**Hand-over after customer visit: wood pellet grill and smoker**

The customer is a group of garden-kitchen dealers. Their buyers want to smoke, roast and grill on one outdoor cooker without tending a fire: fill it with pellets, set a temperature and leave it. They want a wheeled grill with closed storage below and a table at each side. It is a premium product, sold on build quality, at about 2,000 a year.

What they need:

- **Cooking:** at least 2,400 cm² of main cooking surface, 800 to 1,000 mm above the ground, carrying a 15 kg joint. Set temperatures from 110 to 280 °C.
- **Fuel:** 6 mm wood pellets up to 30 mm long. At least 6 litres on board, so that long smokes need few refills.
- **Cover:** one hand opens it with no more than 40 N, and it stays open by itself.
- **Grease:** it must end up in the foil trays the dealers stock, 203 x 203 mm and up to 38 mm deep, which come out without spilling.
- **Tables:** 12 kg on each, anywhere on it, without damage or tipping.
- **Size:** at most 1,300 mm wide in use. It must pass an 850 mm garden gate, with anything removed that one spanner frees.
- **Mass:** at most 90 kg. It rolls on paving and can be parked.
- **Power:** 230 V from a normal earthed European socket (CEE 7/7), at most 400 W.
- **Meat probe:** theirs has a 3.5 mm plug.
- **Weather:** it stands outdoors, and rain must not reach the pellets or the wiring.
- **Safety:** fingers must not reach moving parts through the fuel opening (ISO 13857). Fire must not travel back to the fuel.

Processes and suppliers are open.

**Design reasoning**

### What the brief loads and limits

The gate and the cooking surface set the body. Two grates side by side, 619 x 432 mm together, give 2,670 cm². A body 635 wide holds them and leaves room in the gate for castors that swing out. The 15 kg joint may stand on only three rods. The worst table load is 12 kg at an outer front corner. Rain, grease and flame each need a path away from pellets and wiring.

### Pellets in front, fire in the middle

A hopper beside the fire is easy to reach, but even 150 mm for hopper and drive would take the width over swung castors from 735 to 885 mm, too wide for the gate. I put the hopper across the front, with the drive and controls under it. A bulkhead separates them from the cooking chamber.

A level auger that pushes pellets straight into the fire is shorter, but leaves an unbroken bed of fuel from flame to hopper. Mine rises rearwards at 37° and drops the pellets onto a sloping plate above the burn pot. A cowl, swept by cold air from the fan, shields the auger's mouth. A 90 °C cut-out on the tube drops the igniter and signals the controller, which runs the auger to push embers out.

The flight is 42 mm across on a 22 mm shaft, with 38 mm clear between turns for 30 mm pellets. At 2 rpm it sweeps π/4 × (42² − 22²) × 38 × 120 = 4.6 litres an hour. If it runs 60 % full at 0.65 kg/l, that is 1.8 kg/h.

The hopper's sides slope at 40°, which leaves about 35° in the valleys. Shallower slopes would hold more but might not run empty. With its lid level with the vent strip behind it, the hopper would take only about 5.6 litres, so rim and lid stand 10 mm higher: 468 x 126 x 10 mm adds 0.59 litres and makes about 6.2. The hood's handle sits as much higher, which keeps 26 mm for fingers between it and the open lid.

A grid with round holes, 28 mm across, lies over 130 mm from the flight. ISO 13857 asks 120 mm behind such holes from the age of 3; behind squares as wide, 120 mm would be enough only from the age of 14. A 30 mm pellet can lie across a hole, so the flow through the grid must be tested.

### One fan for fire and igniter

A 120 mm fan draws air through slots in the floor and in the strip behind the hopper lid, and blows it into a box under the fire bowl. The box feeds the pot's holes, the gap round the auger tube and the igniter tube. The 250 W igniter, 20 W fan and 30 W motor add up to 300 W.

The pot is 2 mm 304 stainless, as the hottest sheet part. Bowl and panels are 1.2 mm 430 stainless, which needs no paint that heat would burn off. Outdoors it can still rust, most at welds and near the sea, so a salt spray test must settle before release whether the outer panels change to 304.

### Getting grease past the flame

A deflector over the fire spreads the heat and sheds grease. One slope to a single tray would save a drawer. But 8° across 564 mm falls 79 mm, so the sheet would lie at 232 mm above the head's underside in the middle, where the cowl reaches 263. Raising it to clear would drive its high end into the grate bars at 287. A central ridge with two slopes clears the cowl.

Grease runs off both eaves, drops between baffle and side wall, and falls into a drawer on each side. Each drawer is about 223 x 221 mm inside. Its sides run on about 53 mm behind it under guide lips, so it stays level until the tray is right out.

The grates are 8 mm 304 rods, spanning 338 mm between ledges whose lips lead fat back onto the deflector. With 15 kg on three rods, each carries 49 N: 49 × 338 / 4 / 50.3 = 82 MPa, below the roughly 110 MPa that 304 holds at 300 °C.

### A hood without springs

Gas springs would soften the hood's movement, but they would sit beside the hot chamber. Instead the hood turns freely on two brass bushes. It weighs an estimated 8 kg, with its centre about 160 mm forward of the hinge; the handle is 452 mm forward. Lifting takes 78 × 160 / 452 = 28 N. Past balance, at about 52°, it leans back until its rear edge meets the rear wall at 95°.

### Tables that hang on the frame screws

Tables fixed for good would not pass the gate. Each shelf has two 2 mm brackets with keyholes, which drop over four of the 1/4-20 screws that join head and legs. One spanner loosens them; the shelf then lifts 8.5 mm and draws off. The corner load puts 118 × 697 / 564 = 146 N on the front bracket, 243 mm from the wall. With its screws 127 mm apart, the upper one is pulled with about 280 N.

The legs are 35 mm lipped angles of 2 mm sheet. They run 166 mm up into the head, so that two screws at each corner resist sway.

### Made by laser and press brake

Pressed panels would need a die for each shape, too much tooling for 2,000 a year. Sheet parts are laser cut and folded, with plain bends of one thickness inside radius and flanges for spot welds or rivets. Visible edges get larger radii. The vent strip's front steps down only 5 mm to the lip that stops the open lid, too little for two plain bends, so an offset tool presses both at once. The auger tube is stock 50 x 2 tube, sawn and milled; the flight is strip wound on edge. Shaft and bushes are turned.

Motor, fan, igniter, Pt1000 sensor, cut-out, castors, plug and cord, probe jack and fasteners are bought. The controller's board has its mains tabs along the lower edge and its low-voltage plugs near the upper one; its circuit is still to be designed.

### Closing the shell last

The hopper is welded to its tube, and baffles, rear ledge and air box to the bowl, on the bench. Bulkhead, floor, side walls and rain tray are welded while the shell is open at both ends. Bowl, hopper and rear wall follow, with the sensor's lead laid before the rear wall. The cart's sides enter the head one at a time and are screwed up; pan, castors, door and back complete the cart. Then come fan, feed drive, igniter, pot and the other wiring, the front panel, lid and hood. Shelves, drawers, deflector and grates go on last.

### Check against the brief

| Target | Verdict |
|---|---|
| 2,400 cm² | Met: 2,670 cm² |
| Surface at 800 to 1,000 mm | Met: 897 mm |
| 15 kg joint | Met by the rods: 82 MPa; ledges and bowl to be tested |
| 110 to 280 °C | To be tested |
| Pellets up to 30 mm long | Size met: 38 mm between turns; feeding without jams, through the grid too, to be tested |
| 6 litres of pellets | Met by calculation: about 6.2 litres, to be measured with pellets |
| Cover under 40 N, stays open | Met by calculation: 28 N, rests at 95° |
| 203 mm trays, 38 deep | Fit met: they pass under a 42 mm opening; catching all the grease, and drawing full trays without spilling, to be tested |
| 12 kg on a table | Tipping met: 34 N m at the outer edge against 215 N m from the grill's weight; strength to be tested |
| 1,300 mm wide | Met: 1,143 mm over the tool hooks |
| 850 mm gate | Met: 735 mm with shelves off and castors swung out |
| Closed storage | Met: a cupboard 419 mm high under the head, with back and door |
| 90 kg | Estimated 80 kg, to be weighed |
| Rolls and parks | Parking met: a brake on each castor; rolling on paving to be tested with the 75 mm wheels |
| 230 V, 400 W | Met: 300 W, CEE 7/7 plug |
| 3.5 mm probe plug | Fit met: matching jack; the dealers must still give the probe's resistance curve for the circuit |
| Rain | To be tested; a gutter and a tray drain through the walls |
| Finger safety | Met at the fuel opening from the age of 3 |
| Burn-back | To be tested, also in a power cut, which stops fan and auger |
| Premium price | Not costed |

The hood has no gasket, so some smoke leaves at its ends. It has no damper either and must be lowered by hand, because it falls shut from below balance. It could crush a hand, so **safe closing is missed**: it needs a damper outside the hot chamber that brakes only the closing; its size and the heat there must be worked out. The cut-out resets itself, so the controller's circuit, when designed, must keep the error on show until a key is pressed. The screws that the shelves hang on also join head and cart, so the manual, still to be written, must have them tightened again as soon as the shelves are off.

The missing damper holds up the release. Next:

1. Find the hood's damper.
2. Measure the hopper's volume with pellets, and test the flow through its grid.
3. Test burn-back with the mains off.

design.py (build123d, millimetres) builds the pieces and their assembly, and ends with product, the parts list, where each made piece names the folder of its shop programs. Its other words: bodies: what moves as one, the first standing still; joins: how the copies of a body hold; joints: a tree, each at 0 in the pose drawn; flexible: thin and springy; stops: copies that meet at the end of a range; cables: drawn only; order: each copy with the way it comes from, and how far; show: about six seconds of the product at work; set: formed after fitting; comes_out: pulls right out; carries: the load of its use; yearly: how many are made in a year; spec: the ratings, loads, sizes and flows of such a product; turn: leaves its place by turning. Part 1 of 3:

FILE: design.py
"""Wood pellet grill and smoker: a stainless head with a front hopper, on a closed cart."""

from itertools import pairwise
from math import asin, cos, degrees, radians, sin, tan

from build123d import *


# Sheet
T, THICK = 1.2, 2  # panels; legs, brackets and pot
BEND = 2 * T  # outside radius of a plain bend
LAP = 20  # flanges for spot welds and rivets
RIVET_HOLE, PILOT, CLEAR, SMALL_PILOT, SMALL_CLEAR = 3.4, 3.8, 5.3, 2.2, 3.3  # for 3.2 rivets, #10 and #4 tapping screws
SIDES = (-1, 1)

# Head: y from the front of the cart, z from the head's underside
WIDTH, DEPTH, HEAD_Z, WALL_TOP = 635, 590, 594, 570
LEG_PLAY = 1.5  # round each leg where it enters the head
HEAD_REAR = DEPTH + LEG_PLAY
OUT = WIDTH / 2
IN = OUT - T
FLAT = IN - BEND
NOSE_Y, RECESS_Y, CHIN_Y, FLOOR_Y = -106, -88, -59, -37
FRONT = [(NOSE_Y, 213, 6), (RECESS_Y, 193, 6), (RECESS_Y, 107, 16), (NOSE_Y, 82, 16), (NOSE_Y, 46, 6), (CHIN_Y, 0, 6)]
PANEL_SCREWS, PANEL_TAB = [(-79.5, 156), (-46, 8.5)], 18
DECK, VENT_DECK, VENT_Y, VENT_TOP, VENT_RIVETS = 299.8, 287.8, 47, 291, [(57, 282.5), (117, 282.5)]  # the walls' top edge is lower under the vent strip than under the lid
SLOT_W, SLOT_L, SLOT_LEAN, SLOT_PITCH, SLOTS, SLOT_X = 6.4, 50, 25, 15.4, 16, 51
BULKHEAD_Y, LEDGE_Z, STEP_Y, KNEE_Z, SLOPE = 124, 303, 171, 412, 30
PROBE_HOLE, PROBE_AT = 7.9, (215, 304)
RAIL_L, RAIL_H, RAIL_Y, RAIL_Z, RAIL_RIVETS = 288, 82, 441, 421, (224, 54)
GUARD_L, GUARD_Z, GUARD_PITCH = 246, 69, 113.5
DRAWER_W, DRAWER_L, DRAWER_H, DRAWER_Y, DRAWER_GAP = 225, 222, 38, 360, 228  # for a 203 x 203 foil pan up to 38 deep
RUNNER, GUIDE_L, GUIDE_X, GUIDE_LIP = 55, 272, 172, 8  # the drawer's sides run on behind it, under the guides' lips
REAR_RIVETS, FLOOR_RIVETS = [(HEAD_REAR - 11, z) for z in (340, 490, 530)], [(x, 11) for x in (-250, 0, 250)]
EXHAUST_Z, EXHAUST_X = 410, 160  # below the shut hood's skirt
GLAND_AT, GLAND_D, CORD_D, PLUG_D = (70, 38), 16, 7.2, 39.5  # M16 x 1.5 gland in the left wall; CEE 7/7 plug
EARTH_STUDS, CLIP_STUDS = [(-262, 100), (-262, -20)], [(-120, 57), (-215, 82)]  # for the cord and the control plate; for the loom and the cord
CLIP_D, CLIP_REACH = 7, 12

# Fire bowl, air box and what lies in them
BOWL_FRONT, BOWL_REAR, BOWL_Z, GRATE_Z = 183, 556, 111, 295
BOWL = [(BOWL_FRONT, 184), (256, BOWL_Z), (460, BOWL_Z), (BOWL_REAR, 207)]
BOWL_RIVETS = [(173, 278), (183, 170), (239, 114), (484, 121), (546, 183)]
AIR_X, AIR_Z, AIR_REAR = (-75, 270), 48, 440
AIR_RIVETS = [(x, z) for x in (AIR_X[0] - 9, AIR_X[1] + 9) for z in (75, 215)]
DRIP_Y, DRIP_L, DRIP_ANGLE, UPSTAND = (199, 537), 10, 30, 7.8  # the grate's ledges overhang the deflector
FRONT_LEDGE_Y, LEDGE_PLAY, LEDGE_PINS = 139, 1, [(s * 289, 172) for s in SIDES]
FAN_X, FAN_Z, FAN_SIZE, FAN_DEPTH, FAN_BORE, FAN_PITCH = 205, 114, 120, 38, 115, 105  # standard 120 mm fan
GROMMETS, GROMMET_HOLE = [(0, 68), (0, 28)], 12
POT_Y, POT_W, POT_MOUTH, POT_FLOOR, POT_H, POT_SCREWS, AIR_HOLE, FLAME_HOLE = 358, 110, 96, 40, 58, (140, 64), 5, 9
IGNITER_Y, IGNITER_Z, IGNITER_L, IGNITER_D, SLEEVE_D, POT_SLIDE = 255, 74, 80, 10, 18, 13  # the pot slides forward over the tube's nose
SLEEVE_BORE, SLEEVE_SEAT, SLEEVE_AIR, SLEEVE_AIR_Z, SET_SCREW_Z = 13, 14, 8, 30, 6
IGNITER_SCREWS = [(x, 316) for x in (-18, 18)]
CHUTE_SLOPE, CHUTE_L, COWL_W, COWL_Y, COWL_Z = 30, 122, 76, (186, 245), (192, 263)
BAFFLE_X, RIDGE_Z, ROOF_SLOPE, ROOF_Y, ROOF_L, ROOF_X = 275, 272, 8, 368, 332, 282
ROOF_HOLE, INSERT, INSERT_TAB = (220, 150), (250, 180), 16
SENSOR_Y, SENSOR_Z, MOUNT_H = HEAD_REAR - 12, 430, 124

# Grates
ROD_D, ROD_L, ROD_PITCH, RODS, BAR_L, BAR_PITCH, GRATE_Y, ROD_CHAMFER = 8, 432, 22.2, 14, 308, 152, 365, 0.5

# Feed: the auger's own z runs up its axis from the lower end of the tube
FEED_AT, FEED_ANGLE, TUBE, TUBE_L, WINDOW, WINDOW_DEPTH = (0, -6, 81), 37, 50, 260, (15, 68), 23
SHAFT_D, JOURNAL_D, SHAFT_END, SHAFT_TIP, DRIVE_D, DRIVE_DEPTH, PIN_D, PIN_Z = 22, 15.92, -25, 254, 8, 18, 3, -18
FLIGHT_W, FLIGHT_T, FLIGHT_PITCH, FLIGHT_TURNS, FLIGHT_Z = 10, 4, 42, 5.5, 19
PLATE, PLATE_T, MOTOR_PITCH, MOTOR_LEGS, GEARBOX = 72, 5, 60, 21, 19
BUSH_D, BUSH_L, BUSH_BORE, BOSS_D, BOSS_L, BUSH_SCREW_R, BUSH_PILOT = 45.7, 14, 16, 22, 11, 18, 3.3
THROAT_X, THROAT_Z, HOPPER_SLOPE, HOPPER_BACK, HOPPER_TOP, HOPPER_SEAT = TUBE / 2 + T, 117, 40, 50.6, 298, 14.2
GRID_Z, GRID_D, GRID_EAR, GRID_HOLE, GRID_PITCH = 272, 125, 26, 28, 31  # over 120 from the auger, as ISO 13857 asks behind round holes of up to 30 from the age of 3
GUTTER_Y, GUTTER_Z, GUTTER_RIM, TRAY_Y, TRAY_Z, TRAY_FALL = 24, 278, 287, 58, 260, 1
CUT_OUT_Z, CUT_OUT_PITCH, CUT_OUT_FLAT = 160, 24, (36, 0.6)

# Hood, about its pivot and shut
HOOD_AT, HOOD_OPEN, HOOD_STOP = (513, 355), 55.7, 94.8
HOOD_X, HOOD_FRONT, HOOD_REAR, HOOD_KNEE, HOOD_TOP, HOOD_R, BAND = 327, -383, 85.5, 86, 247, 20, 39
HOOD_BOTTOM = LEDGE_Z - HOOD_AT[1]
HOOD_BUSH, HOOD_BUSH_L, HOOD_BORE, COLLAR_D, COLLAR_T = 16, HOOD_X - T - OUT + 0.4, 6.2, 25, 2
HANDLE_D, HANDLE_WALL, HANDLE_Z, HANDLE_OUT, HANDLE_END, HANDLE_FEET = 25, 1.5, 25, 69, 42, 538
HANDLE_BENDS = [(75, 10, 100), (40, 24, 310)]  # from the middle: straight, angle, radius; the second straight is for the clamp
BADGE_L, BADGE_W, BADGE_UP, BADGE_STUDS = 130, 48, 178, 60

TOP_Z, SKIRT, NOSE_R, TOP_FRONT = 301, 24, 13, -120
LID_X, LID_AT, LID_TAIL, LID_STOP = 321, (33, 289), 6, 75  # open, it leaves 26 for fingers round the shut hood's handle
PIVOT_D, SHOULDER, PIVOT_HOLE, WAVE_GAP = 6, 3.5, 4.2, 0.7  # M4 shoulder screws of lid and door
SHELF_W, SHELF_L, SHELF_GAP, SHELF_SCREWS = 230, 711, 13, 208
BRACKET_L, BRACKET_FOOT, BRACKET_SCREW_Y, KEYHOLE_W, KEYHOLE_DROP = 241, 10, 13, 7, 8.5
WRAP_AT, WRAP_ANGLE, WRAP_L, WRAP_W, WRAP_SCREWS = (83, 178), 52, 150, 13, 127
HOLDER_L, HOLDER_SCREWS, HOOKS = 200, 120, 5

# Cart
LEG, LEG_LIP, LEG_Z, LEG_TOP, NUT_HOLE = 35, 16, 89, 760, 8.75
PAN_Z, PAN_H, PAN_SCREW_Z, HEAD_SCREW_Z = 175, 42, 158, (28.5, 155.5)
FRAME_SCREW, FRAME_SCREW_L, FRAME_HOLE = 6.35, 12.7, 8  # 1/4-20 UNC
POST_X, DOOR_X, DOOR_D, DOOR_PIN, DOOR_STOP, CATCH_X = 279, 275, 22, (-264, 11), 100, 256
DOOR_Z, DOOR_H, CART_H = PAN_Z + 1.6, 416, HEAD_Z - PAN_Z - 1
BACK_X, BACK_LAP = 266, 12
BACK_SCREWS = [(s * BACK_X, z) for s in SIDES for z in (40, CART_H - 40)]
LUG_R, LUG_ANGLE = 55, 119  # the door's two stop lugs, about its pins
WHEEL_D, WHEEL_W, CASTOR_W, TRAIL, STEM_D, STEM_L, SOCKET_T, SOCKET_L = 75, 16, 50, 25, 11, 22, 4, 60  # 3 in castor with a standard 11 x 22 grip-ring stem

# Controller, about the middle of its oval: x to the right, y up, z out of the panel
OVAL_AT, OVAL_L, OVAL_W, FILM, MEMBRANE = (-213, 142), 162, 55, 0.25, 0.15
CONTROL_SCREWS, PLATE_STUD = [(x, 9) for x in (-83, 83)], (78, -60)
KEYS, KEY, KEY_R = [(-57, 8), (-57, -8), (-38, 8), (-38, -8), (36, 0), (55, 0)], 13, 2
LAMPS, DISPLAY, JACK_AT, JACK_TAGS = [(x, y) for x in (33, 52) for y in (-12, 12)], (50.3, 19, 8), (71, 0), (3.6, -5.4)  # 0.56 in display, 3.5 mm jack
BOARD_X, BOARD_Y, BOARD_T, STANDOFF = (-77, 63), (-78, 32), 1.6, 8
BOARD_HOLES = [(-72, 26), (-7, 26), (58, 26), (-72, -21), (58, -21), (-72, -73), (58, -73)]
BLADES = {name: (x, -71) for name, x in {"live": -58, "neutral": -44, "igniter return": -34, "motor return": -24, "fan return": -14,
                                         "igniter": 2, "motor": 22, "fan": 42}.items()}  # 6.3 mm push-on tabs, one for each lead
PLUGS, PLUG_PITCH = {"sensor": (30, 26), "probe": (44, 26), "cut-out": (16, 26)}, 2.5

LEG_X, LEG_Y = IN - LEG / 2, (T + LEG / 2, DEPTH - T - LEG / 2)
SHELF_X, SHELF_Y = OUT + SHELF_GAP + SHELF_W / 2, TOP_FRONT + SHELF_L / 2
FLIGHT_R = (SHAFT_D + FLIGHT_W) / 2 + 0.05
FLAT_Z = GRATE_Z - 2 * T  # the bowl's two flats, under the ledges
TAIL_Z = LID_AT[1] - LID_TAIL * sin(radians(LID_STOP)) + (DECK - LID_AT[1]) * cos(radians(LID_STOP))  # of the open lid
HOOD_CREST = HOOD_FRONT + (HOOD_TOP - HOOD_KNEE) / tan(radians(SLOPE))
HOOD_SLOPE = Plane((0, HOOD_FRONT, HOOD_KNEE), (1, 0, 0), (0, -sin(radians(SLOPE)), cos(radians(SLOPE))))
ROOF_SIDES = [Plane(Rot(0, 0, turn) * Rot(0, ROOF_SLOPE, 0)) for turn in (0, 180)]
FEED = Pos(FEED_AT) * Rot(FEED_ANGLE - 90, 0, 0)
CHUTE = Plane(Pos(0, -POT_MOUTH / 2 - 2, 4) * Rot(-CHUTE_SLOPE, 0, 0))  # the underside of the pot's entry plate
UP, DOWN = (Align.CENTER, Align.CENTER, Align.MIN), (Align.CENTER, Align.CENTER, Align.MAX)


def contour(*corners):
    """A polygon; a third number rounds that corner."""
    with BuildSketch() as shape:
        Polygon(*[c[:2] for c in corners], align=None)
        for c in corners:
            if c[2:]:
                fillet(shape.vertices().sort_by_distance(c[:2])[0], c[2])
    return shape.sketch


def bent(plane, path, start, end, t=T):
    """Sheet that follows path on plane, from start to end across it. The metal lies left of the path; a third number is an inside radius other than t."""
    ways = [(Vector(b[:2]) - Vector(a[:2])).normalized() for a, b in pairwise(path)]
    near, far = [], []
    for p, a, b in zip(path, ways[:1] + ways, ways + ways[-1:]):
        q = Vector(p[:2]) + (a + b).rotate(Axis.Z, 90) * t / (1 + a.dot(b))
        r = p[2] if p[2:] else t
        radii = [(), ()] if a == b else [(r + t,), (r,)] if a.cross(b).Z > 0 else [(r,), (r + t,)]
        near.append((*p[:2], *radii[0]))
        far.append((q.X, q.Y, *radii[1]))
    with BuildPart() as sheet:
        with BuildSketch(plane.offset(start)):
            add(contour(*near, *far[::-1]))
        extrude(amount=end - start)
    return sheet.part


def flange(a, b, up, tip, t=T):
    """A square flange toward up, whose outer corner runs from a to b; seen from up, its plate lies on the left. tip: its height, or the corners (along, height) of its free edge."""
    a, b = Vector(a), Vector(b)
    length, out = (b - a).length, (b - a).cross(Vector(up))
    tip = tip if isinstance(tip, list) else [(0, tip), (length, tip)]
    with BuildPart() as wall:
        add(bent(Plane(b, out, a - b), [(-4 * t, 0), (0, 0), (0, 3 * t)], 0, length, t))
        with BuildSketch(Plane(a, b - a, out)):
            add(contour((length, 3 * t), (0, 3 * t), *tip))
        extrude(amount=-t)
    return wall.part


def holes(plane, places, d, reach=WIDTH):
    """The metal that holes take out, square to plane and reach deep to each side."""
    with BuildPart() as plugs:
        with BuildSketch(plane):
            with Locations(*places):
                Circle(d / 2)
        extrude(amount=reach, both=True)
    return plugs.part


def grid(dx, dy, x=0, y=0):
    return [(x + i * dx / 2, y + j * dy / 2) for i in SIDES for j in SIDES]


def polar(radius, angle, about):
    return about[0] + radius * cos(radians(angle)), about[1] + radius * sin(radians(angle))


def chevrons(y):
    """Two groups of slanted slots."""
    with BuildSketch() as slots:
        with Locations(*[(SLOT_X + k * SLOT_PITCH, y) for k in range(SLOTS)]):
            SlotOverall(SLOT_L, SLOT_W, rotation=90 - SLOT_LEAN)
        mirror(about=Plane.YZ)
    return slots.sketch


def tube_hole(y, gap=0.2):
    """The opening for the auger tube in an upright sheet whose front is at y, as a sketch of x and z."""
    rise, r = tan(radians(FEED_ANGLE)), TUBE / 2 + gap
    with BuildSketch() as hole:
        with Locations((0, FEED_AT[2] + (y + T / 2 - FEED_AT[1]) * rise)):
            Ellipse(r, r / cos(radians(FEED_ANGLE)) + T / 2 * rise)
    return hole.sketch


def hopper_x(z):
    """Where the underside of the hopper's slope lies at height z."""
    return THROAT_X + (z - THROAT_Z) / tan(radians(HOPPER_SLOPE))


def hopper_front_y(z):
    """Where the inside of the hopper's slanted front lies at height z."""
    return FEED_AT[1] + (HOPPER_SEAT - (z - FEED_AT[2]) * sin(radians(FEED_ANGLE))) / cos(radians(FEED_ANGLE))


def nose_skirt(height):
    """The front of a skirt, which fills the round nose of the lid or a shelf."""
    front = T + 0.2 - NOSE_R
    return [(front + 3, 3 * T), (front, 7, 8), (front, height)]


RAIL_HOLES = grid(*RAIL_RIVETS, RAIL_Y, RAIL_Z)
GUARD_HOLES = [(DRAWER_Y + k * GUARD_PITCH, GUARD_Z) for k in (-1, 0, 1)]
HEAD_SCREWS = [(y, z) for y in LEG_Y for z in HEAD_SCREW_Z]
FAN_SCREWS = grid(FAN_PITCH, FAN_PITCH, FAN_X, FAN_Z)
BUSH_SCREWS = [polar(BUSH_SCREW_R, angle, (0, 0)) for angle in (30, 150, 270)]
HOPPER_FACE = NOSE_Y + BEND
HOPPER_KNEE = FEED_AT[2] + (hopper_front_y(FEED_AT[2]) - HOPPER_FACE) / tan(radians(FEED_ANGLE))
GRID_X, GRID_Y = hopper_x(GRID_Z) - T / sin(radians(HOPPER_SLOPE)), (HOPPER_FACE + GUTTER_Y - T) / 2
GRID_SEATS = [Pos(0, GRID_Y, GRID_Z) * Rot(0, 0, turn) * Pos(GRID_X, 0) * Rot(0, -HOPPER_SLOPE, 0) * Pos(GRID_EAR - 10, 0) for turn in (180, 0)]
BADGE_HOLES = [(s * BADGE_STUDS / 2, BADGE_UP) for s in SIDES]
SHELF_SCREW_X = [SHELF_X + s * SHELF_SCREWS / 2 for s in SIDES]
DOOR_STOP_PIN = polar(LUG_R, LUG_ANGLE - DOOR_STOP - degrees(asin(PIVOT_D / 2 / LUG_R)), DOOR_PIN)
CATCH_SCREWS = [(CATCH_X + s * 15, DOOR_D + T + 7) for s in SIDES]


# ---- Head

def make_right_wall():
    crest = STEP_Y + (WALL_TOP - KNEE_Z) / tan(radians(SLOPE))
    notch = [(VENT_Y + 1, VENT_DECK), (VENT_Y + 1, TAIL_Z - 2), (LID_AT[0] + 9.4, TAIL_Z - 2), (LID_AT[0] + 9.4, DECK, 10)]  # for the lid's tail
    with BuildPart() as wall:
        with BuildSketch(Plane.YZ):
            add(contour((NOSE_Y, DECK), *FRONT, (HEAD_REAR, 0), (HEAD_REAR, WALL_TOP, 3), (crest, WALL_TOP, 20), (STEP_Y, KNEE_Z, 45),
                        (STEP_Y, LEDGE_Z), (BULKHEAD_Y, LEDGE_Z, BEND), (BULKHEAD_Y, VENT_DECK), *notch))
            with Locations((DRAWER_Y, 0)):
                Rectangle(DRAWER_GAP, 2 * (DRAWER_H + 4), mode=Mode.SUBTRACT)
            with Locations((GUTTER_Y + 7, GUTTER_Z + 2)):  # the gutter drains behind the lid's skirt
                RectangleRounded(12, 4, 1, mode=Mode.SUBTRACT)
            for places, d in ((BOWL_RIVETS + RAIL_HOLES + GUARD_HOLES + VENT_RIVETS + REAR_RIVETS, RIVET_HOLE), (HEAD_SCREWS, FRAME_HOLE),
                              (PANEL_SCREWS, CLEAR), ([PROBE_AT], PROBE_HOLE), ([HOOD_AT], HOOD_BORE), ([LID_AT], PIVOT_HOLE)):
                with Locations(*places):
                    Circle(d / 2, mode=Mode.SUBTRACT)
        extrude(amount=T)
    return wall.part


def make_left_wall():
    with BuildPart() as wall:
        add(make_right_wall())
        with BuildSketch(Plane.YZ):
            with Locations(GLAND_AT):
                Circle(GLAND_D / 2 + 0.1)
            with Locations((BULKHEAD_Y - LAP, TRAY_Z - IN * tan(radians(TRAY_FALL)) + 4)):  # the rain tray drains here
                RectangleRounded(30, 8, 2)
        extrude(amount=T, mode=Mode.SUBTRACT)
    return wall.part


def make_rear_wall():
    with BuildPart() as wall:
        add(bent(Plane.YZ, [(0, 0), (0, WALL_TOP), (-70, WALL_TOP), (-82, WALL_TOP - 15)], -FLAT, FLAT))
        for low, high in ((LEG_TOP - HEAD_Z + 4, GRATE_Z - 8), (GRATE_Z + 12, RAIL_Z - RAIL_H / 2 - 6), (RAIL_Z + RAIL_H / 2 + 10, WALL_TOP - 24)):
            add(flange((IN, 0, low), (IN, 0, high), (0, -1, 0), LAP))
            add(flange((-IN, 0, high), (-IN, 0, low), (0, -1, 0), LAP))
        add(holes(Plane.YZ, [(y - HEAD_REAR, z) for y, z in REAR_RIVETS], RIVET_HOLE), mode=Mode.SUBTRACT)
        with BuildSketch(Plane.XZ):
            with Locations(*[(s * EXHAUST_X, EXHAUST_Z) for s in SIDES]), GridLocations(70, 18, 4, 2):
                SlotOverall(55, 8)
            with Locations(*FLOOR_RIVETS):
                Circle(RIVET_HOLE / 2)
        extrude(amount=T, mode=Mode.SUBTRACT)
    return wall.part


def make_bulkhead():
    with BuildPart() as wall:
        add(bent(Plane.YZ, [(LAP - 1, LEDGE_Z), (0, LEDGE_Z), (0, T), (LAP, T)], -FLAT, FLAT))
        add(flange((IN, T, LAP + 4), (IN, T, TRAY_Z - 10), (0, -1, 0), LAP))
        add(flange((-IN, T, TRAY_Z - 10), (-IN, T, LAP + 4), (0, -1, 0), LAP))
        with BuildSketch(Plane.XZ):
            add(tube_hole(BULKHEAD_Y))
            for places, d in (([(FAN_X, FAN_Z)], FAN_BORE), (FAN_SCREWS, 5.4), (GROMMETS, GROMMET_HOLE), (AIR_RIVETS, RIVET_HOLE)):
                with Locations(*places):
                    Circle(d / 2)
        extrude(amount=-T, mode=Mode.SUBTRACT)
    return wall.part


def make_floor():
    rear, post = HEAD_REAR - T, IN - LEG - LEG_PLAY
    with BuildPart() as floor:
        with BuildSketch():
            add(contour((-FLAT, FLOOR_Y + BEND + 0.5), (FLAT, FLOOR_Y + BEND + 0.5), (FLAT, rear - BEND), (-FLAT, rear - BEND)))
            with Locations(*[(s * (post + LEG), y) for s in SIDES for y in LEG_Y]):
                Rectangle(2 * LEG, LEG + 2 * LEG_PLAY, mode=Mode.SUBTRACT)
            with Locations((0, -4)), GridLocations(SLOT_PITCH, 0, 32, 1):  # air intake
                SlotOverall(SLOT_L - 6, SLOT_W, rotation=90, mode=Mode.SUBTRACT)
            for places, d in (([DOOR_PIN], PIVOT_HOLE), ([DOOR_STOP_PIN], PIVOT_D + 0.1), (EARTH_STUDS + CLIP_STUDS, 4)):
                with Locations(*places):
                    Circle(d / 2, mode=Mode.SUBTRACT)
        extrude(amount=T)
        add(flange((-post, FLOOR_Y + 0.5, 0), (post, FLOOR_Y + 0.5, 0), (0, 0, 1), 10))
        add(flange((post - 2, rear, 0), (2 - post, rear, 0), (0, 0, 1), LAP))
        for a, b in ((LEG + 7, DRAWER_Y - DRAWER_GAP / 2 - 8), (DRAWER_Y + DRAWER_GAP / 2 + 8, DEPTH - LEG - 7)):
            add(flange((IN, a, 0), (IN, b, 0), (0, 0, 1), LAP))
            add(flange((-IN, b, 0), (-IN, a, 0), (0, 0, 1), LAP))
        add(holes(Plane.XZ.offset(-rear), FLOOR_RIVETS, RIVET_HOLE, T), mode=Mode.SUBTRACT)
    return floor.part


def make_drawer_guide():
    return bent(Plane.YZ, [(-GUIDE_LIP, DRAWER_H + 1), (0, DRAWER_H + 1), (0, 0), (LAP, 0)], -GUIDE_L / 2, GUIDE_L / 2)

def make_fire_bowl():
    front = BULKHEAD_Y + T
    sides = [(BOWL_FRONT, FLAT_Z), *BOWL, (BOWL_REAR, FLAT_Z)]
    with BuildPart() as bowl:
        add(bent(Plane.YZ, [(front, FLAT_Z + UPSTAND), (front, FLAT_Z), *sides, (BOWL_REAR + 14, FLAT_Z)], -FLAT, FLAT))
        for k, height in ((0, LAP), (1, LAP), (3, LAP), (4, 12)):  # flanges against the walls, turned away from the fire
            a, b = Vector(0, *sides[k]), Vector(0, *sides[k + 1])
            way = (b - a).normalized()
            away = way.cross(Vector(1, 0, 0))
            a, b = a + way * 3 - away * T, b - way * 3 - away * T
            add(flange(b + (IN, 0, 0), a + (IN, 0, 0), away, height))
            add(flange(a - (IN, 0, 0), b - (IN, 0, 0), away, height))
        add(holes(Plane.YZ, BOWL_RIVETS, RIVET_HOLE), mode=Mode.SUBTRACT)
        with BuildSketch(Plane.XZ.offset(-BOWL_FRONT)):
            add(tube_hole(BOWL_FRONT, 1))  # cold air from the air box blows through the gap, into the cowl
        extrude(amount=-T, mode=Mode.SUBTRACT)
        with BuildSketch(Plane.XY.offset(BOWL_Z)):
            with Locations((0, POT_Y + POT_SLIDE / 2 + 0.5)):
                Rectangle(POT_W + 4 * THICK + 1, POT_MOUTH + 3 + POT_SLIDE)
            with Locations(*grid(*POT_SCREWS, 0, POT_Y)):
                Circle(PILOT / 2)
            with Locations((IN, POT_Y), (-IN, POT_Y)):  # grease falls through here
                RectangleRounded(2 * (IN - BAFFLE_X - 4), 184, 3)
        extrude(amount=T, mode=Mode.SUBTRACT)
        add(holes(Plane.XY.offset(FLAT_Z), LEDGE_PINS, PIVOT_D + 0.1, T), mode=Mode.SUBTRACT)
    return bowl.part


def ledge(depth, x):
    """The grate lies on it. Its back and ends are turned up, so that fat can leave it only over the lip, onto the deflector."""
    with BuildPart() as tray:
        add(bent(Plane.YZ, [(0, UPSTAND), (0, 0), (depth, 0), polar(DRIP_L, -DRIP_ANGLE, (depth, 0))], BEND - x, x - BEND))
        add(flange((x, BEND, 0), (x, depth - 2, 0), (0, 0, 1), UPSTAND))
        add(flange((-x, depth - 2, 0), (-x, BEND, 0), (0, 0, 1), UPSTAND))
    return tray.part


def make_front_ledge():
    """It lifts off two pins, and lets the deflector out."""
    with BuildPart() as tray:
        add(ledge(DRIP_Y[0] - FRONT_LEDGE_Y, IN - LEDGE_PLAY))
        with BuildSketch():
            with Locations(*[(x, y - FRONT_LEDGE_Y) for x, y in LEDGE_PINS]):
                SlotOverall(PIVOT_D + 2.5, PIVOT_D + LEDGE_PLAY, rotation=90)
        extrude(amount=T, mode=Mode.SUBTRACT)
    return tray.part


def make_rear_ledge():
    with BuildPart() as tray:
        add(ledge(HEAD_REAR - T - DRIP_Y[1], IN))
        add(holes(Plane.XY, [(0, HEAD_REAR - T - SENSOR_Y)], 8), mode=Mode.SUBTRACT)
    return tray.part


def make_baffle():
    seat = RIDGE_Z - (BAFFLE_X + T) * tan(radians(ROOF_SLOPE))
    front, rear = ROOF_Y - ROOF_L / 2 - 1, ROOF_Y + ROOF_L / 2 + 1
    with BuildPart() as baffle:
        with BuildSketch(Plane.YZ):
            add(contour((BOWL_FRONT, 2 * WALL_TOP), *BOWL, (BOWL_REAR, 2 * WALL_TOP)))
            offset(amount=-T, kind=Kind.INTERSECTION)
            add(contour((0, seat + 12), (front, seat + 12), (front, seat), (rear, seat), (rear, seat + 12), (DEPTH, seat + 12),
                        (DEPTH, 2 * WALL_TOP), (0, 2 * WALL_TOP)), mode=Mode.SUBTRACT)
        extrude(amount=T)
        fillet(baffle.edges().filter_by(Axis.X).filter_by_position(Axis.Z, 0, seat - 1), BEND)
    return baffle.part


def make_air_box():
    (left, right), face, top = AIR_X, BULKHEAD_Y + T, FLAT_Z - AIR_Z
    front = face + BEND
    edge = [(front, top), (BOWL_FRONT, top, BEND), *[(y, z - AIR_Z) for y, z in BOWL[:2]], (AIR_REAR - BEND, BOWL_Z - AIR_Z)]
    with BuildPart() as box:
        with BuildSketch():
            add(contour((left + BEND, front), (right - BEND, front), (right - BEND, AIR_REAR - BEND), (left + BEND, AIR_REAR - BEND)))
            with Locations(*IGNITER_SCREWS):
                Circle(PILOT / 2, mode=Mode.SUBTRACT)
        extrude(amount=T)
        add(flange((right, front, 0), (right, AIR_REAR - BEND, 0), (0, 0, 1), [(y - front, *rest) for y, *rest in edge]))
        add(flange((left, AIR_REAR - BEND, 0), (left, front, 0), (0, 0, 1), [(AIR_REAR - BEND - y, *rest) for y, *rest in edge[::-1]]))
        add(flange((right - BEND, AIR_REAR, 0), (left + BEND, AIR_REAR, 0), (0, 0, 1), BOWL_Z - AIR_Z))
        add(flange((right - T, face, top - 2), (right - T, face, 6), (1, 0, 0), LAP))  # flanges on the bulkhead
        add(flange((left + T, face, 6), (left + T, face, top - 2), (-1, 0, 0), LAP))
        add(flange((right - 4, face, T), (left + 4, face, T), (0, 0, -1), 10))
        add(holes(Plane.XZ.offset(-face), [(x, z - AIR_Z) for x, z in AIR_RIVETS], RIVET_HOLE, T), mode=Mode.SUBTRACT)
    return box.part


def make_vent_strip():
    length, x = BULKHEAD_Y - VENT_Y, OUT + T
    skirt = [(0, 15, 3), (length - BEND, 15, 3)]
    with BuildPart() as strip:
        with BuildSketch():
            add(contour((BEND - x, BEND), (x - BEND, BEND), (x - BEND, length), (BEND - x, length)))
            add(chevrons(length / 2 - 1), mode=Mode.SUBTRACT)
        extrude(amount=-T)
        add(flange((x, length, 0), (x, BEND, 0), (0, 0, -1), skirt))
        add(flange((-x, BEND, 0), (-x, length, 0), (0, 0, -1), skirt))
        add(bent(Plane.YZ, [(4 * T, 0), (0, 0), (0, TAIL_Z - VENT_TOP), (-7, TAIL_Z - VENT_TOP)], 0.5 - IN, IN - 0.5))  # its lip stops the open lid
        add(holes(Plane.YZ, [(y - VENT_Y, z - VENT_TOP) for y, z in VENT_RIVETS], RIVET_HOLE), mode=Mode.SUBTRACT)
    return strip.part


def make_front_panel():
    (_, upper), (lower, _) = PANEL_SCREWS
    half, tab = PANEL_TAB / 2, [(0, 16, 3), (PANEL_TAB, 16, 3)]
    foot = [(0, 16, 3), (PANEL_TAB - 2, 16, 3)]
    with BuildPart() as panel:
        add(bent(Plane.YZ, [(NOSE_Y, DECK - 0.5), *FRONT, (FLOOR_Y, 0)], 0, IN - 0.1))
        with Locations((IN, RECESS_Y, upper)):  # reliefs beside the tabs
            Box(2 * (BEND + T), 4 * T, PANEL_TAB + 3, mode=Mode.SUBTRACT)
        with Locations((IN, lower + 1, 0)):
            Box(2 * (BEND + T), PANEL_TAB + 3, 4 * T, mode=Mode.SUBTRACT)
        add(flange((IN, RECESS_Y, upper + half), (IN, RECESS_Y, upper - half), (0, 1, 0), tab))
        add(flange((IN, FLOOR_Y - PANEL_TAB + 2, 0), (IN, FLOOR_Y, 0), (0, 0, 1), foot))
        mirror(about=Plane.YZ)
        add(holes(Plane.YZ, PANEL_SCREWS, PILOT), mode=Mode.SUBTRACT)
        with BuildSketch(Plane((OVAL_AT[0], RECESS_Y, OVAL_AT[1]), (1, 0, 0), (0, -1, 0))):
            Ellipse(OVAL_L / 2, OVAL_W / 2)
            with Locations(*CONTROL_SCREWS):
                Circle(SMALL_CLEAR / 2)
        extrude(amount=-T, mode=Mode.SUBTRACT)
    return panel.part


def make_rail():
    h, lug = RAIL_H / 2, [(0, 8, 3), (10, 8, 3)]
    with BuildPart() as rail:
        add(bent(Plane.XZ, [(LAP - BEND, h), (0, h), (0, -h), (LAP - BEND, -h)], -RAIL_L / 2, RAIL_L / 2))
        for y in (-RAIL_L / 2, -5, RAIL_L / 2 - 10):  # lugs that keep an extra grate on the rail
            for z in (h - T, -h):
                add(flange((LAP, y, z), (LAP, y + 10, z), (0, 0, 1), lug))
        add(holes(Plane.YZ, grid(*RAIL_RIVETS), RIVET_HOLE, T), mode=Mode.SUBTRACT)
    return rail.part


def make_drip_guard():
    with BuildPart() as guard:
        add(bent(Plane.XZ, [(0, 7), (0, -9), (12, -18)], -GUARD_L / 2, GUARD_L / 2))
        fillet([e for e in guard.edges().filter_by(GeomType.LINE) if abs(e.length - T) < 0.01 and not -12 < e.center().Z < 0], 4)
        add(holes(Plane.YZ, [(y - DRAWER_Y, 0) for y, _ in GUARD_HOLES], RIVET_HOLE), mode=Mode.SUBTRACT)
    return guard.part


def make_sensor_mount():
    with BuildPart() as mount:
        add(bent(Plane.XY, [(12, -14), (12, 0), (-12, 0), (-12, -14)], -MOUNT_H, -BEND))
        add(flange((12 - BEND, 0, 0), (BEND - 12, 0, 0), (0, -1, 0), LAP))
        add(holes(Plane.XY, [(0, SENSOR_Y - HEAD_REAR + T)], 6.2, T), mode=Mode.SUBTRACT)
    return mount.part


def make_grease_drawer():
    w, length = DRAWER_W / 2, DRAWER_L - BEND - T
    side = [(-2, 3 * T), (-2, 0), (-RUNNER, 0, 6), (-RUNNER, DRAWER_H, 6), (length, DRAWER_H)]
    with BuildPart() as drawer:
        add(bent(Plane.XZ, [(-DRAWER_L, DRAWER_H), (-DRAWER_L, 0), (T, 0), (T, DRAWER_H + 7), (LAP, DRAWER_H + 7), (LAP + 8, DRAWER_H - 1)], BEND - w, w - BEND))
        fillet([e for e in drawer.edges() if abs(e.length - T) < 0.01 and e.center().X > LAP + 6], 4)
        add(flange((BEND - DRAWER_L, -w, 0), (-T, -w, 0), (0, 0, 1), side))
        add(flange((-T, w, 0), (BEND - DRAWER_L, w, 0), (0, 0, 1), [(length - s, *rest) for s, *rest in side[::-1]]))
    return drawer.part


# ---- Hopper and feed

def make_hopper():
    """A back with two slopes. Each runs from a cheek on the auger tube up to a deck at the rim."""
    back, deck, gutter = HOPPER_BACK + T, HOPPER_TOP - T, GUTTER_Y - T
    on_slope = lambda z: (hopper_x(z), z)
    along = lambda z: (z - THROAT_Z) / sin(radians(HOPPER_SLOPE)) - 4
    low, high, mouth = THROAT_Z + 1, GUTTER_Z - BEND, hopper_front_y(THROAT_Z - 2)
    way = Vector(cos(radians(HOPPER_SLOPE)), 0, sin(radians(HOPPER_SLOPE)))
    foot = Vector(THROAT_X, back, THROAT_Z) + way * 4
    slope = [(along(low), 3 * T), (along(low), back - mouth), (along(THROAT_Z + 4), back - hopper_front_y(THROAT_Z + 4)), (along(HOPPER_KNEE + 1), back - HOPPER_FACE),
             (along(deck - 1), back - HOPPER_FACE), (along(deck - 1), back - gutter), (along(high), back - gutter)]
    toe = (FEED * Pos(0, 5, HOPPER_SEAT)).position
    with BuildPart() as hopper:
        with BuildSketch(Plane.XZ.offset(-back)):
            add(contour((0, THROAT_Z - THROAT_X * way.Z / way.X), on_slope(high + 6), (hopper_x(high + 6), GUTTER_RIM + BEND), (0, GUTTER_RIM + BEND)))
            mirror(about=Plane.YZ)
            offset(amount=-BEND, kind=Kind.INTERSECTION)
            add(tube_hole(HOPPER_BACK), mode=Mode.SUBTRACT)
            Rectangle(TUBE + 0.4, 2 * tube_hole(HOPPER_BACK).face().center().Y, mode=Mode.SUBTRACT)
        extrude(amount=T)
        add(flange(foot, foot + way * along(high), (0, -1, 0), slope))
        add(bent(Plane.XZ, [on_slope(deck - 2), on_slope(deck), (IN, deck)], -gutter, -HOPPER_FACE))
        add(bent(Plane.XZ, [(THROAT_X, THROAT_Z - 2), on_slope(THROAT_Z), on_slope(low + 1)], 3 * T - back, -mouth))
        with BuildSketch(Plane.YZ.offset(THROAT_X)):
            add(contour((mouth, THROAT_Z - 2), (toe.Y, toe.Z), (toe.Y + (THROAT_Z - 8 - toe.Z) / tan(radians(FEED_ANGLE)), THROAT_Z - 8), (back - 3 * T, THROAT_Z - 8), (back - 3 * T, THROAT_Z - 2)))
        extrude(amount=-T)
        mirror(about=Plane.YZ)
        for seat in GRID_SEATS:
            add(holes(Plane(seat), [(0, 0)], PILOT, 2 * T), mode=Mode.SUBTRACT)
    return hopper.part


def make_hopper_gutter():
    """Under the lid's hinge, it keeps the rain off the pellets and the wiring."""
    back = HOPPER_BACK - T
    return bent(Plane.YZ, [(back, GUTTER_RIM), (back, GUTTER_Z), (GUTTER_Y, GUTTER_Z), (GUTTER_Y, HOPPER_TOP)], -IN, IN)


def make_rain_tray():
    """Under the vent slots, falling to the left wall. Air passes over its front."""
    back, rim = BULKHEAD_Y - T, 13
    return bent(Plane.YZ, [(back, rim), (back, 0), (TRAY_Y, 0), (TRAY_Y, rim)], 0.2 - IN, IN)


def make_hopper_front():
    face, knee = HOPPER_FACE, HOPPER_KNEE
    low = (FEED * Pos(0, 10, HOPPER_SEAT)).position.Z
    margin = lambda z: (hopper_x(z) + 12, (low - z) / cos(radians(FEED_ANGLE)) + 10)
    (x0, y0), (x1, y1) = margin(THROAT_Z), margin(knee - 8)
    with BuildPart() as front:
        add(bent(Plane.YZ, [(hopper_front_y(low), low), (face, knee), (face, HOPPER_TOP)], -FLAT, FLAT))
        with BuildSketch(Plane(FEED).offset(HOPPER_SEAT)):
            Circle(TUBE / 2 + 0.2)
            for s in SIDES:
                add(contour((s * x0, TUBE), (s * x0, y0), (s * x1, y1), (s * OUT, y1), (s * OUT, TUBE)))
        extrude(amount=-T, mode=Mode.SUBTRACT)
        add(flange((IN, face - T, HOPPER_TOP - T), (IN, face - T, knee + 4), (0, 1, 0), LAP))
        add(flange((-IN, face - T, knee + 4), (-IN, face - T, HOPPER_TOP - T), (0, 1, 0), LAP))
    return front.part


def make_hopper_grid():
    """Its ears are screwed to the hopper's slopes."""
    x, z = polar(GRID_EAR, HOPPER_SLOPE, (GRID_X, 0))
    with BuildPart() as guard:
        add(bent(Plane.XZ, [(-x, z), (-GRID_X, 0), (GRID_X, 0), (x, z)], -GRID_D / 2, GRID_D / 2, THICK))
        with BuildSketch():
            with GridLocations(GRID_PITCH, GRID_PITCH, 13, 4):
                Circle(GRID_HOLE / 2)
        extrude(amount=THICK, mode=Mode.SUBTRACT)
        for seat in GRID_SEATS:
            add(holes(Plane(Pos(0, -GRID_Y, -GRID_Z) * seat), [(0, 0)], CLEAR, 2 * THICK), mode=Mode.SUBTRACT)
    return guard.part


def make_auger_tube():
    length, depth = CUT_OUT_FLAT
    with BuildPart() as tube:
        add(turned((TUBE, 0, TUBE_L), bore=TUBE - 2 * THICK))
        with Locations((0, -TUBE / 2, WINDOW[0])):
            Box(TUBE, 2 * WINDOW_DEPTH, WINDOW[1] - WINDOW[0], align=UP, mode=Mode.SUBTRACT)
        with Locations((0, -TUBE / 2, CUT_OUT_Z)):
            Box(TUBE, 2 * depth, length, mode=Mode.SUBTRACT)
    return tube.part


def drive_plate(bore, screw):
    with BuildPart() as plate:
        with BuildSketch():
            RectangleRounded(PLATE, PLATE, 6)
            Circle(bore / 2, mode=Mode.SUBTRACT)
            with GridLocations(MOTOR_PITCH, MOTOR_PITCH, 2, 2):
                Circle(screw / 2, mode=Mode.SUBTRACT)
        extrude(amount=PLATE_T)
    return plate.part


def make_tube_flange():
    return drive_plate(TUBE + 0.3, 4)  # M4


def make_motor_plate():
    """Four screws free it with motor, bush and auger, which draw out of the tube as one."""
    with BuildPart() as plate:
        add(drive_plate(BOSS_D + 0.4, 5))
        add(holes(Plane.XY, BUSH_SCREWS, 4.8), mode=Mode.SUBTRACT)
    return plate.part


def make_auger_bush():
    """It plugs the tube's lower end and centres the drive in it."""
    with BuildPart() as bush:
        add(turned((BOSS_D, -BOSS_L, 0), (BUSH_D, 0, BUSH_L), bore=BUSH_BORE))
        chamfer(bush.edges().group_by(Axis.Z)[-1], 0.5)
        add(holes(Plane.XY, BUSH_SCREWS, BUSH_PILOT), mode=Mode.SUBTRACT)
    return bush.part


def make_auger_shaft():
    with BuildPart() as shaft:
        with BuildSketch(Plane.XZ):
            add(contour((0, SHAFT_END), (JOURNAL_D / 2, SHAFT_END), (JOURNAL_D / 2, BUSH_L), (SHAFT_D / 2, BUSH_L), (SHAFT_D / 2, SHAFT_TIP), (0, SHAFT_TIP)))
        revolve(axis=Axis.Z)
        chamfer(shaft.edges().filter_by(GeomType.CIRCLE).sort_by(Axis.Z)[0], 0.5)
        with Locations((0, 0, SHAFT_END)):
            Cylinder(DRIVE_D / 2, DRIVE_DEPTH, align=UP, mode=Mode.SUBTRACT)
        add(holes(Plane.YZ, [(0, PIN_Z)], PIN_D), mode=Mode.SUBTRACT)
    return shaft.part


def make_auger_flight():
    path = Helix(FLIGHT_PITCH, FLIGHT_PITCH * FLIGHT_TURNS, FLIGHT_R)
    with BuildPart() as flight:
        with BuildSketch(Plane.XZ):
            with Locations((FLIGHT_R, 0)):
                Rectangle(FLIGHT_W, FLIGHT_T)
        sweep(path=path, is_frenet=True)
    return flight.part


def make_hopper_lid():
    length, x = LID_AT[0] + LID_TAIL - TOP_FRONT, LID_X
    skirt = nose_skirt(SKIRT) + [(length - NOSE_R, SKIRT, 8)]
    with BuildPart() as lid:
        add(bent(Plane.YZ, [(length, 0), (0, 0, NOSE_R - T), (0, -SKIRT)], BEND - x, x - BEND))
        add(flange((-x, NOSE_R, 0), (-x, length, 0), (0, 0, -1), skirt))
        mirror(about=Plane.YZ)
        add(holes(Plane.YZ, [(LID_AT[0] - TOP_FRONT, LID_AT[1] - TOP_Z)], PIVOT_D + 0.3), mode=Mode.SUBTRACT)
    return lid.part


# ---- Fire

def make_burn_pot():
    mouth, floor = POT_MOUTH / 2, POT_FLOOR / 2
    lean = Vector(0, floor - mouth, POT_H).normalized()  # up the front wall
    lip, chute = CHUTE.origin, -CHUTE.y_dir
    end, side = lip + chute * CHUTE_L, Vector(POT_W / 2 + 2 * THICK, 0, 0)
    with BuildPart() as pot:
        add(bent(Plane.YZ, [(end.Y, end.Z), (lip.Y, lip.Z), (-floor, -POT_H), (floor, -POT_H), (mouth, 0), (mouth + LAP, 0)], -POT_W / 2, POT_W / 2, THICK))
        add(flange(end + side, lip + chute * 12 + side, chute.cross(Vector(1, 0, 0)), 16, THICK))
        add(flange(lip + chute * 12 - side, end - side, chute.cross(Vector(1, 0, 0)), 16, THICK))
        rows = [(x, up) for up, count in ((16, 6), (28, 7), (40, 6)) for x in (14 * (k - (count - 1) / 2) for k in range(count))]
        front = Plane((0, -floor, -POT_H), (1, 0, 0), Vector(1, 0, 0).cross(lean))
        with BuildSketch(front):
            with Locations(*[(x, up) for x, up in rows if abs(x) > 10 or up > 36]):
                Circle(AIR_HOLE / 2)
            with Locations((0, (IGNITER_Z - BOWL_Z - T + POT_H) / lean.Z - 0.5)):  # the igniter's tube passes through, so that the fan blows through it
                Ellipse(SLEEVE_D / 2 + 1, (SLEEVE_D / 2 + 1) / lean.Z + 0.5)
        extrude(amount=2 * THICK, both=True, mode=Mode.SUBTRACT)
        for places, d in ((rows[:-6], AIR_HOLE), (rows[-6:], FLAME_HOLE)):  # the rear wall's top row is above the pellets, and feeds the flame
            add(holes(Plane(Rot(0, 0, 180) * front.location), places, d, 2 * THICK), mode=Mode.SUBTRACT)
    return pot.part


def make_pot_side():
    x, mouth, end = POT_W / 2, POT_MOUTH / 2 - 3, POT_MOUTH / 2 + LAP
    taper = (POT_MOUTH - POT_FLOOR) / 2 - 3
    with BuildPart() as side:
        with BuildSketch(Plane.XY):
            add(contour((x + 2 * THICK, 0), (x + 26, 0), (x + 26, end, 5), (x + 0.5, end), (x + 0.5, mouth + 2), (x + 2 * THICK, mouth + 2)))
            mirror(about=Plane.XZ)
        extrude(amount=THICK)
        add(flange((x, -mouth, THICK), (x, mouth, THICK), (0, 0, -1), [(taper, POT_H + THICK, 3), (2 * mouth - taper, POT_H + THICK, 3)], THICK))
        add(holes(Plane.XY, grid(*POT_SCREWS), CLEAR), mode=Mode.SUBTRACT)
    return side.part

def make_feed_cowl():
    """It stands on the entry plate and covers the auger's mouth against flame, flue gas and drips. Pellets leave under its back."""
    x, (front, back), (low, top) = COWL_W / 2, COWL_Y, COWL_Z
    height = top - BEND - low
    foot = lambda s: Pos(0, POT_Y, BOWL_Z + T) * CHUTE.location * Pos(0, -s, THICK)
    first, last = foot(CHUTE_L - 2).position, foot(CHUTE_L - 42).position
    cheek = [(0, back - front), (height, back - front), (top - BEND - first.Z, back - first.Y), (top - BEND - last.Z, back - last.Y), (height + 4, 3 * T)]
    with BuildPart() as cowl:
        add(bent(Plane.YZ, [(back, low), (back, top), (front, top)], BEND - x, x - BEND))
        add(flange((-x, back, top - BEND), (-x, back, low), (0, -1, 0), cheek))
        mirror(about=Plane.YZ)
    return cowl.part

def make_igniter_tube():
    with BuildPart() as tube:
        Cylinder(SLEEVE_D / 2, IGNITER_L, align=UP)
        Cylinder(IGNITER_D / 2 + 0.05, IGNITER_L, align=UP, mode=Mode.SUBTRACT)
        with Locations((0, 0, SLEEVE_SEAT)):
            Cylinder(SLEEVE_BORE / 2, IGNITER_L, align=UP, mode=Mode.SUBTRACT)
            Cone(0, SLEEVE_BORE / 2, SLEEVE_BORE / 2 * tan(radians(20)), align=DOWN, mode=Mode.SUBTRACT)
        add(holes(Plane.YZ, [(0, SLEEVE_AIR_Z)], SLEEVE_AIR), mode=Mode.SUBTRACT)
        add(holes(Plane.XZ.offset(SLEEVE_D / 2), [(0, SET_SCREW_Z)], 4, SLEEVE_D / 2), mode=Mode.SUBTRACT)  # M4
    return tube.part


def make_igniter_bracket():
    y, z = IGNITER_Y + 16, IGNITER_Z - AIR_Z - T
    with BuildPart() as bracket:
        add(bent(Plane.YZ, [(y, z + 14), (y, 0), (IGNITER_SCREWS[0][1] + 9, 0)], -27, 27, THICK))
        add(holes(Plane.XZ.offset(-y), [(0, z)], SLEEVE_D + 0.2, THICK), mode=Mode.SUBTRACT)
        add(holes(Plane.XY, IGNITER_SCREWS, CLEAR), mode=Mode.SUBTRACT)
    return bracket.part


def make_deflector():
    eave, y = -ROOF_X * tan(radians(ROOF_SLOPE)), ROOF_L / 2
    with BuildPart() as roof:
        add(bent(Plane.XZ, [(-ROOF_X, eave - 16), (-ROOF_X, eave), (0, 0), (ROOF_X, eave), (ROOF_X, eave - 16)], BEND - y, y - BEND))
        for slope in ROOF_SIDES:
            for a, b in (((6, -y), (ROOF_X - 4, -y)), ((ROOF_X - 4, y), (6, y))):
                add(flange(slope.from_local_coords(a), slope.from_local_coords(b), slope.z_dir, 10))
            with BuildSketch(slope):
                RectangleRounded(*ROOF_HOLE, 3)
            extrude(amount=2 * T, both=True, mode=Mode.SUBTRACT)
    return roof.part


def make_deflector_insert():
    """Four tabs reach down into the corners of the deflector's opening."""
    x, y, top = INSERT[0] / 2, INSERT[1] / 2, T / cos(radians(ROOF_SLOPE))
    eave, tab_x, tab_y = top - x * tan(radians(ROOF_SLOPE)), ROOF_HOLE[0] / 2 - 2.5, ROOF_HOLE[1] / 2 - 0.6
    with BuildPart() as insert:
        add(bent(Plane.XZ, [(-x, eave), (0, top, BEND), (x, eave)], -y, y))
        fillet([e for e in insert.edges() if abs(e.length - T) < 0.01 and abs(e.center().X) > x - 1], 10)
        for slope in ROOF_SIDES:
            with BuildSketch(slope):
                with Locations((14, -60), (14, 60)):  # for a lifting tool
                    SlotOverall(20, 5, rotation=90)
                with Locations(*[(tab_x - INSERT_TAB / 2, s * y) for s in SIDES]):
                    Rectangle(INSERT_TAB + 2 * T, 2 * (y - tab_y + BEND + 0.6))
            extrude(amount=3 * T, mode=Mode.SUBTRACT)
            for a, b in (((tab_x - INSERT_TAB, tab_y), (tab_x, tab_y)), ((tab_x, -tab_y), (tab_x - INSERT_TAB, -tab_y))):
                add(flange(slope.from_local_coords((*a, 2 * T)), slope.from_local_coords((*b, 2 * T)), -slope.z_dir, [(0, 12, 3), (INSERT_TAB, 12, 3)]))
    return insert.part


def make_grate_rod(length=ROD_L):
    with BuildPart() as rod:
        Cylinder(ROD_D / 2, length)
        chamfer(rod.edges().filter_by(GeomType.CIRCLE), ROD_CHAMFER)
    return rod.part


def make_grate_bar():
    return make_grate_rod(BAR_L)


# ---- Hood

def make_hood_shell():
    path = [(HOOD_REAR, HOOD_KNEE), (HOOD_REAR, HOOD_TOP, HOOD_R - T), (HOOD_CREST, HOOD_TOP, 4), (HOOD_FRONT, HOOD_KNEE, HOOD_R - T), (HOOD_FRONT, HOOD_BOTTOM), (HOOD_FRONT + 10, HOOD_BOTTOM)]
    mitre = lambda back, turn: [(depth * tan(radians(turn / 2)) + 0.15 - back, depth) for depth in (3 * T, BAND)]
    knee = HOOD_R * tan(radians(45 - SLOPE / 2)) + 0.5
    ends = [(HOOD_R, [(-11, 3 * T), (-HOOD_R, 11, 16), (-HOOD_R, BAND)]), (3, mitre(3, SLOPE)), (knee, mitre(knee, 90 - SLOPE)), (BEND, [(0, BAND)])]
    with BuildPart() as shell:
        add(bent(Plane.YZ, path, BEND - HOOD_X, HOOD_X - BEND))
        for (a, b), ((back, first), (short, last)) in zip(pairwise(path[1:5]), pairwise(ends)):  # mitred bands over the ends
            a, b = Vector(HOOD_X, *a[:2]), Vector(HOOD_X, *b[:2])
            way, length = (b - a).normalized(), (b - a).length - back - short
            add(flange(a + way * back, b - way * short, Vector(1, 0, 0).cross(way), first + [(length - s, depth) for s, depth in last[::-1]]))
        mirror(about=Plane.YZ)
        add(holes(HOOD_SLOPE, BADGE_HOLES, SMALL_CLEAR, 2 * T), mode=Mode.SUBTRACT)
        add(holes(Plane.XZ.offset(-HOOD_FRONT), [(s * HANDLE_FEET / 2, HANDLE_Z) for s in SIDES], 3, 2 * T), mode=Mode.SUBTRACT)  # vent the welded handle
    return shell.part


def make_hood_end():
    with BuildPart() as end:
        with BuildSketch(Plane.YZ):
            add(contour((HOOD_REAR + BEND, HOOD_BOTTOM - BEND, 14), (HOOD_REAR + BEND, HOOD_TOP, HOOD_R), (HOOD_CREST, HOOD_TOP, 6), (HOOD_FRONT, HOOD_KNEE, HOOD_R), (HOOD_FRONT, HOOD_BOTTOM - BEND)))
            offset(amount=-BEND, kind=Kind.INTERSECTION)
            Circle(HOOD_BUSH / 2 + 0.15, mode=Mode.SUBTRACT)
        extrude(amount=T / 2, both=True)
    return end.part


def make_handle():
    with BuildPart() as handle:
        with BuildLine() as path:
            end, way = Vector(0, -HANDLE_OUT), Vector(1, 0)
            for straight, angle, radius in HANDLE_BENDS:
                arc = JernArc(Line(end, end + way * straight) @ 1, way, radius, angle)
                end, way = arc @ 1, arc % 1
            Line(end, end + way * HANDLE_END)
        with BuildSketch(Plane.YZ):
            with Locations((-HANDLE_OUT, 0)):
                Circle(HANDLE_D / 2)
                Circle(HANDLE_D / 2 - HANDLE_WALL, mode=Mode.SUBTRACT)
        sweep(path=path.line)
        split(bisect_by=Plane.XZ)
        mirror(about=Plane.YZ)
    return handle.part


def make_badge():
    with BuildPart() as badge:
        with BuildSketch():
            Ellipse(BADGE_L / 2, BADGE_W / 2)
            with GridLocations(BADGE_STUDS, 0, 2, 1):
                Circle(1.5, mode=Mode.SUBTRACT)
        extrude(amount=THICK)
    return badge.part


def make_hood_bush():
    """It goes through the hood's end from outside, and is screwed fast to the wall."""
    with BuildPart() as bush:
        add(turned((HOOD_BUSH, 0, HOOD_BUSH_L), (COLLAR_D, HOOD_BUSH_L, HOOD_BUSH_L + COLLAR_T), bore=HOOD_BORE))
        chamfer(bush.edges().group_by(Axis.Z)[0].sort_by(SortBy.RADIUS)[-1], 0.5)
    return bush.part


# ---- Shelves

def make_shelf_top():
    x, tail, gap = SHELF_W / 2, 6, T + 0.2
    length = SHELF_L - NOSE_R - tail
    skirt = nose_skirt(SKIRT - BEND) + [(length + tail - gap, SKIRT - BEND), (length + tail - gap, 3 * T, 2)]
    screws = [BRACKET_SCREW_Y, DEPTH - BRACKET_SCREW_Y, *(SHELF_Y + s * HOLDER_SCREWS / 2 for s in SIDES)]
    with BuildPart() as top:
        add(bent(Plane.YZ, [(SHELF_L, -SKIRT), (SHELF_L, 0, tail - T), (0, 0, NOSE_R - T), (0, -SKIRT)], BEND - x, x - BEND))
        add(flange((-x, NOSE_R, 0), (-x, SHELF_L - tail, 0), (0, 0, -1), skirt))
        add(flange((-x, gap, -SKIRT), (-x, SHELF_L - gap, -SKIRT), (1, 0, 0), LAP))
        add(holes(Plane.XY.offset(-SKIRT), [(-SHELF_SCREWS / 2, y - TOP_FRONT) for y in screws], PILOT, T), mode=Mode.SUBTRACT)
        mirror(about=Plane.YZ)
        add(holes(Plane.XY, [(x - 12.5, SHELF_L / 2)], 6.4, T), mode=Mode.SUBTRACT)
    return top.part


def make_bracket():
    top, root, heel = TOP_Z - SKIRT, 2 * THICK, HEAD_SCREW_Z[1] + 12.5
    with BuildPart() as bracket:
        with BuildSketch(Plane.XZ):
            add(contour((root, BRACKET_FOOT), (27, BRACKET_FOOT, 8), (72, 182, 330), (BRACKET_L, 250, 7), (BRACKET_L, top - root),
                        (15, top - root), (15, 238, 8), (42, 238, 8), (42, heel, 28), (root, heel)))
            with Locations(Location(WRAP_AT, WRAP_ANGLE)), GridLocations(WRAP_SCREWS, 0, 2, 1):
                Circle(CLEAR / 2, mode=Mode.SUBTRACT)
        extrude(amount=-THICK)
        add(flange((0, 0, BRACKET_FOOT), (0, 0, heel), (0, 1, 0), [(0, 32, 4), (heel - BRACKET_FOOT, 32, 4)], THICK))
        add(flange((15, 0, top), (BRACKET_L, 0, top), (0, 1, 0), [(0, 22, 4), (BRACKET_L - 15, 22, 4)], THICK))
        with BuildSketch(Plane.YZ):  # keyholes
            with Locations(*[(LEG_Y[0], z - KEYHOLE_DROP) for z in HEAD_SCREW_Z]):
                Circle(7)
                SlotCenterPoint((0, KEYHOLE_DROP / 2), (0, KEYHOLE_DROP - (KEYHOLE_W - FRAME_SCREW) / 2), KEYHOLE_W)
        extrude(amount=THICK, mode=Mode.SUBTRACT)
        add(holes(Plane.XY.offset(top), [(x - OUT, BRACKET_SCREW_Y) for x in SHELF_SCREW_X], CLEAR, THICK), mode=Mode.SUBTRACT)
    return bracket.part


def make_mirrored_bracket():
    return mirror(make_bracket(), Plane.YZ)


def make_cord_wrap():
    half = [(WRAP_L / 2, -THICK), (WRAP_L / 2 + 8, -47), (WRAP_L / 2 + 28, -47)]
    with BuildPart() as wrap:
        add(bent(Plane.XY, [(-x, y) for x, y in half[::-1]] + half, -WRAP_W / 2, WRAP_W / 2, THICK))
        fillet([e for e in wrap.edges().filter_by(Axis.Y) if abs(e.center().X) > half[-1][0] - 1], 6)
        add(holes(Plane.XZ, [(s * (WRAP_SCREWS / 2 - k), 0) for s in SIDES for k in (0, 7.5)], 4.1), mode=Mode.SUBTRACT)
    return wrap.part
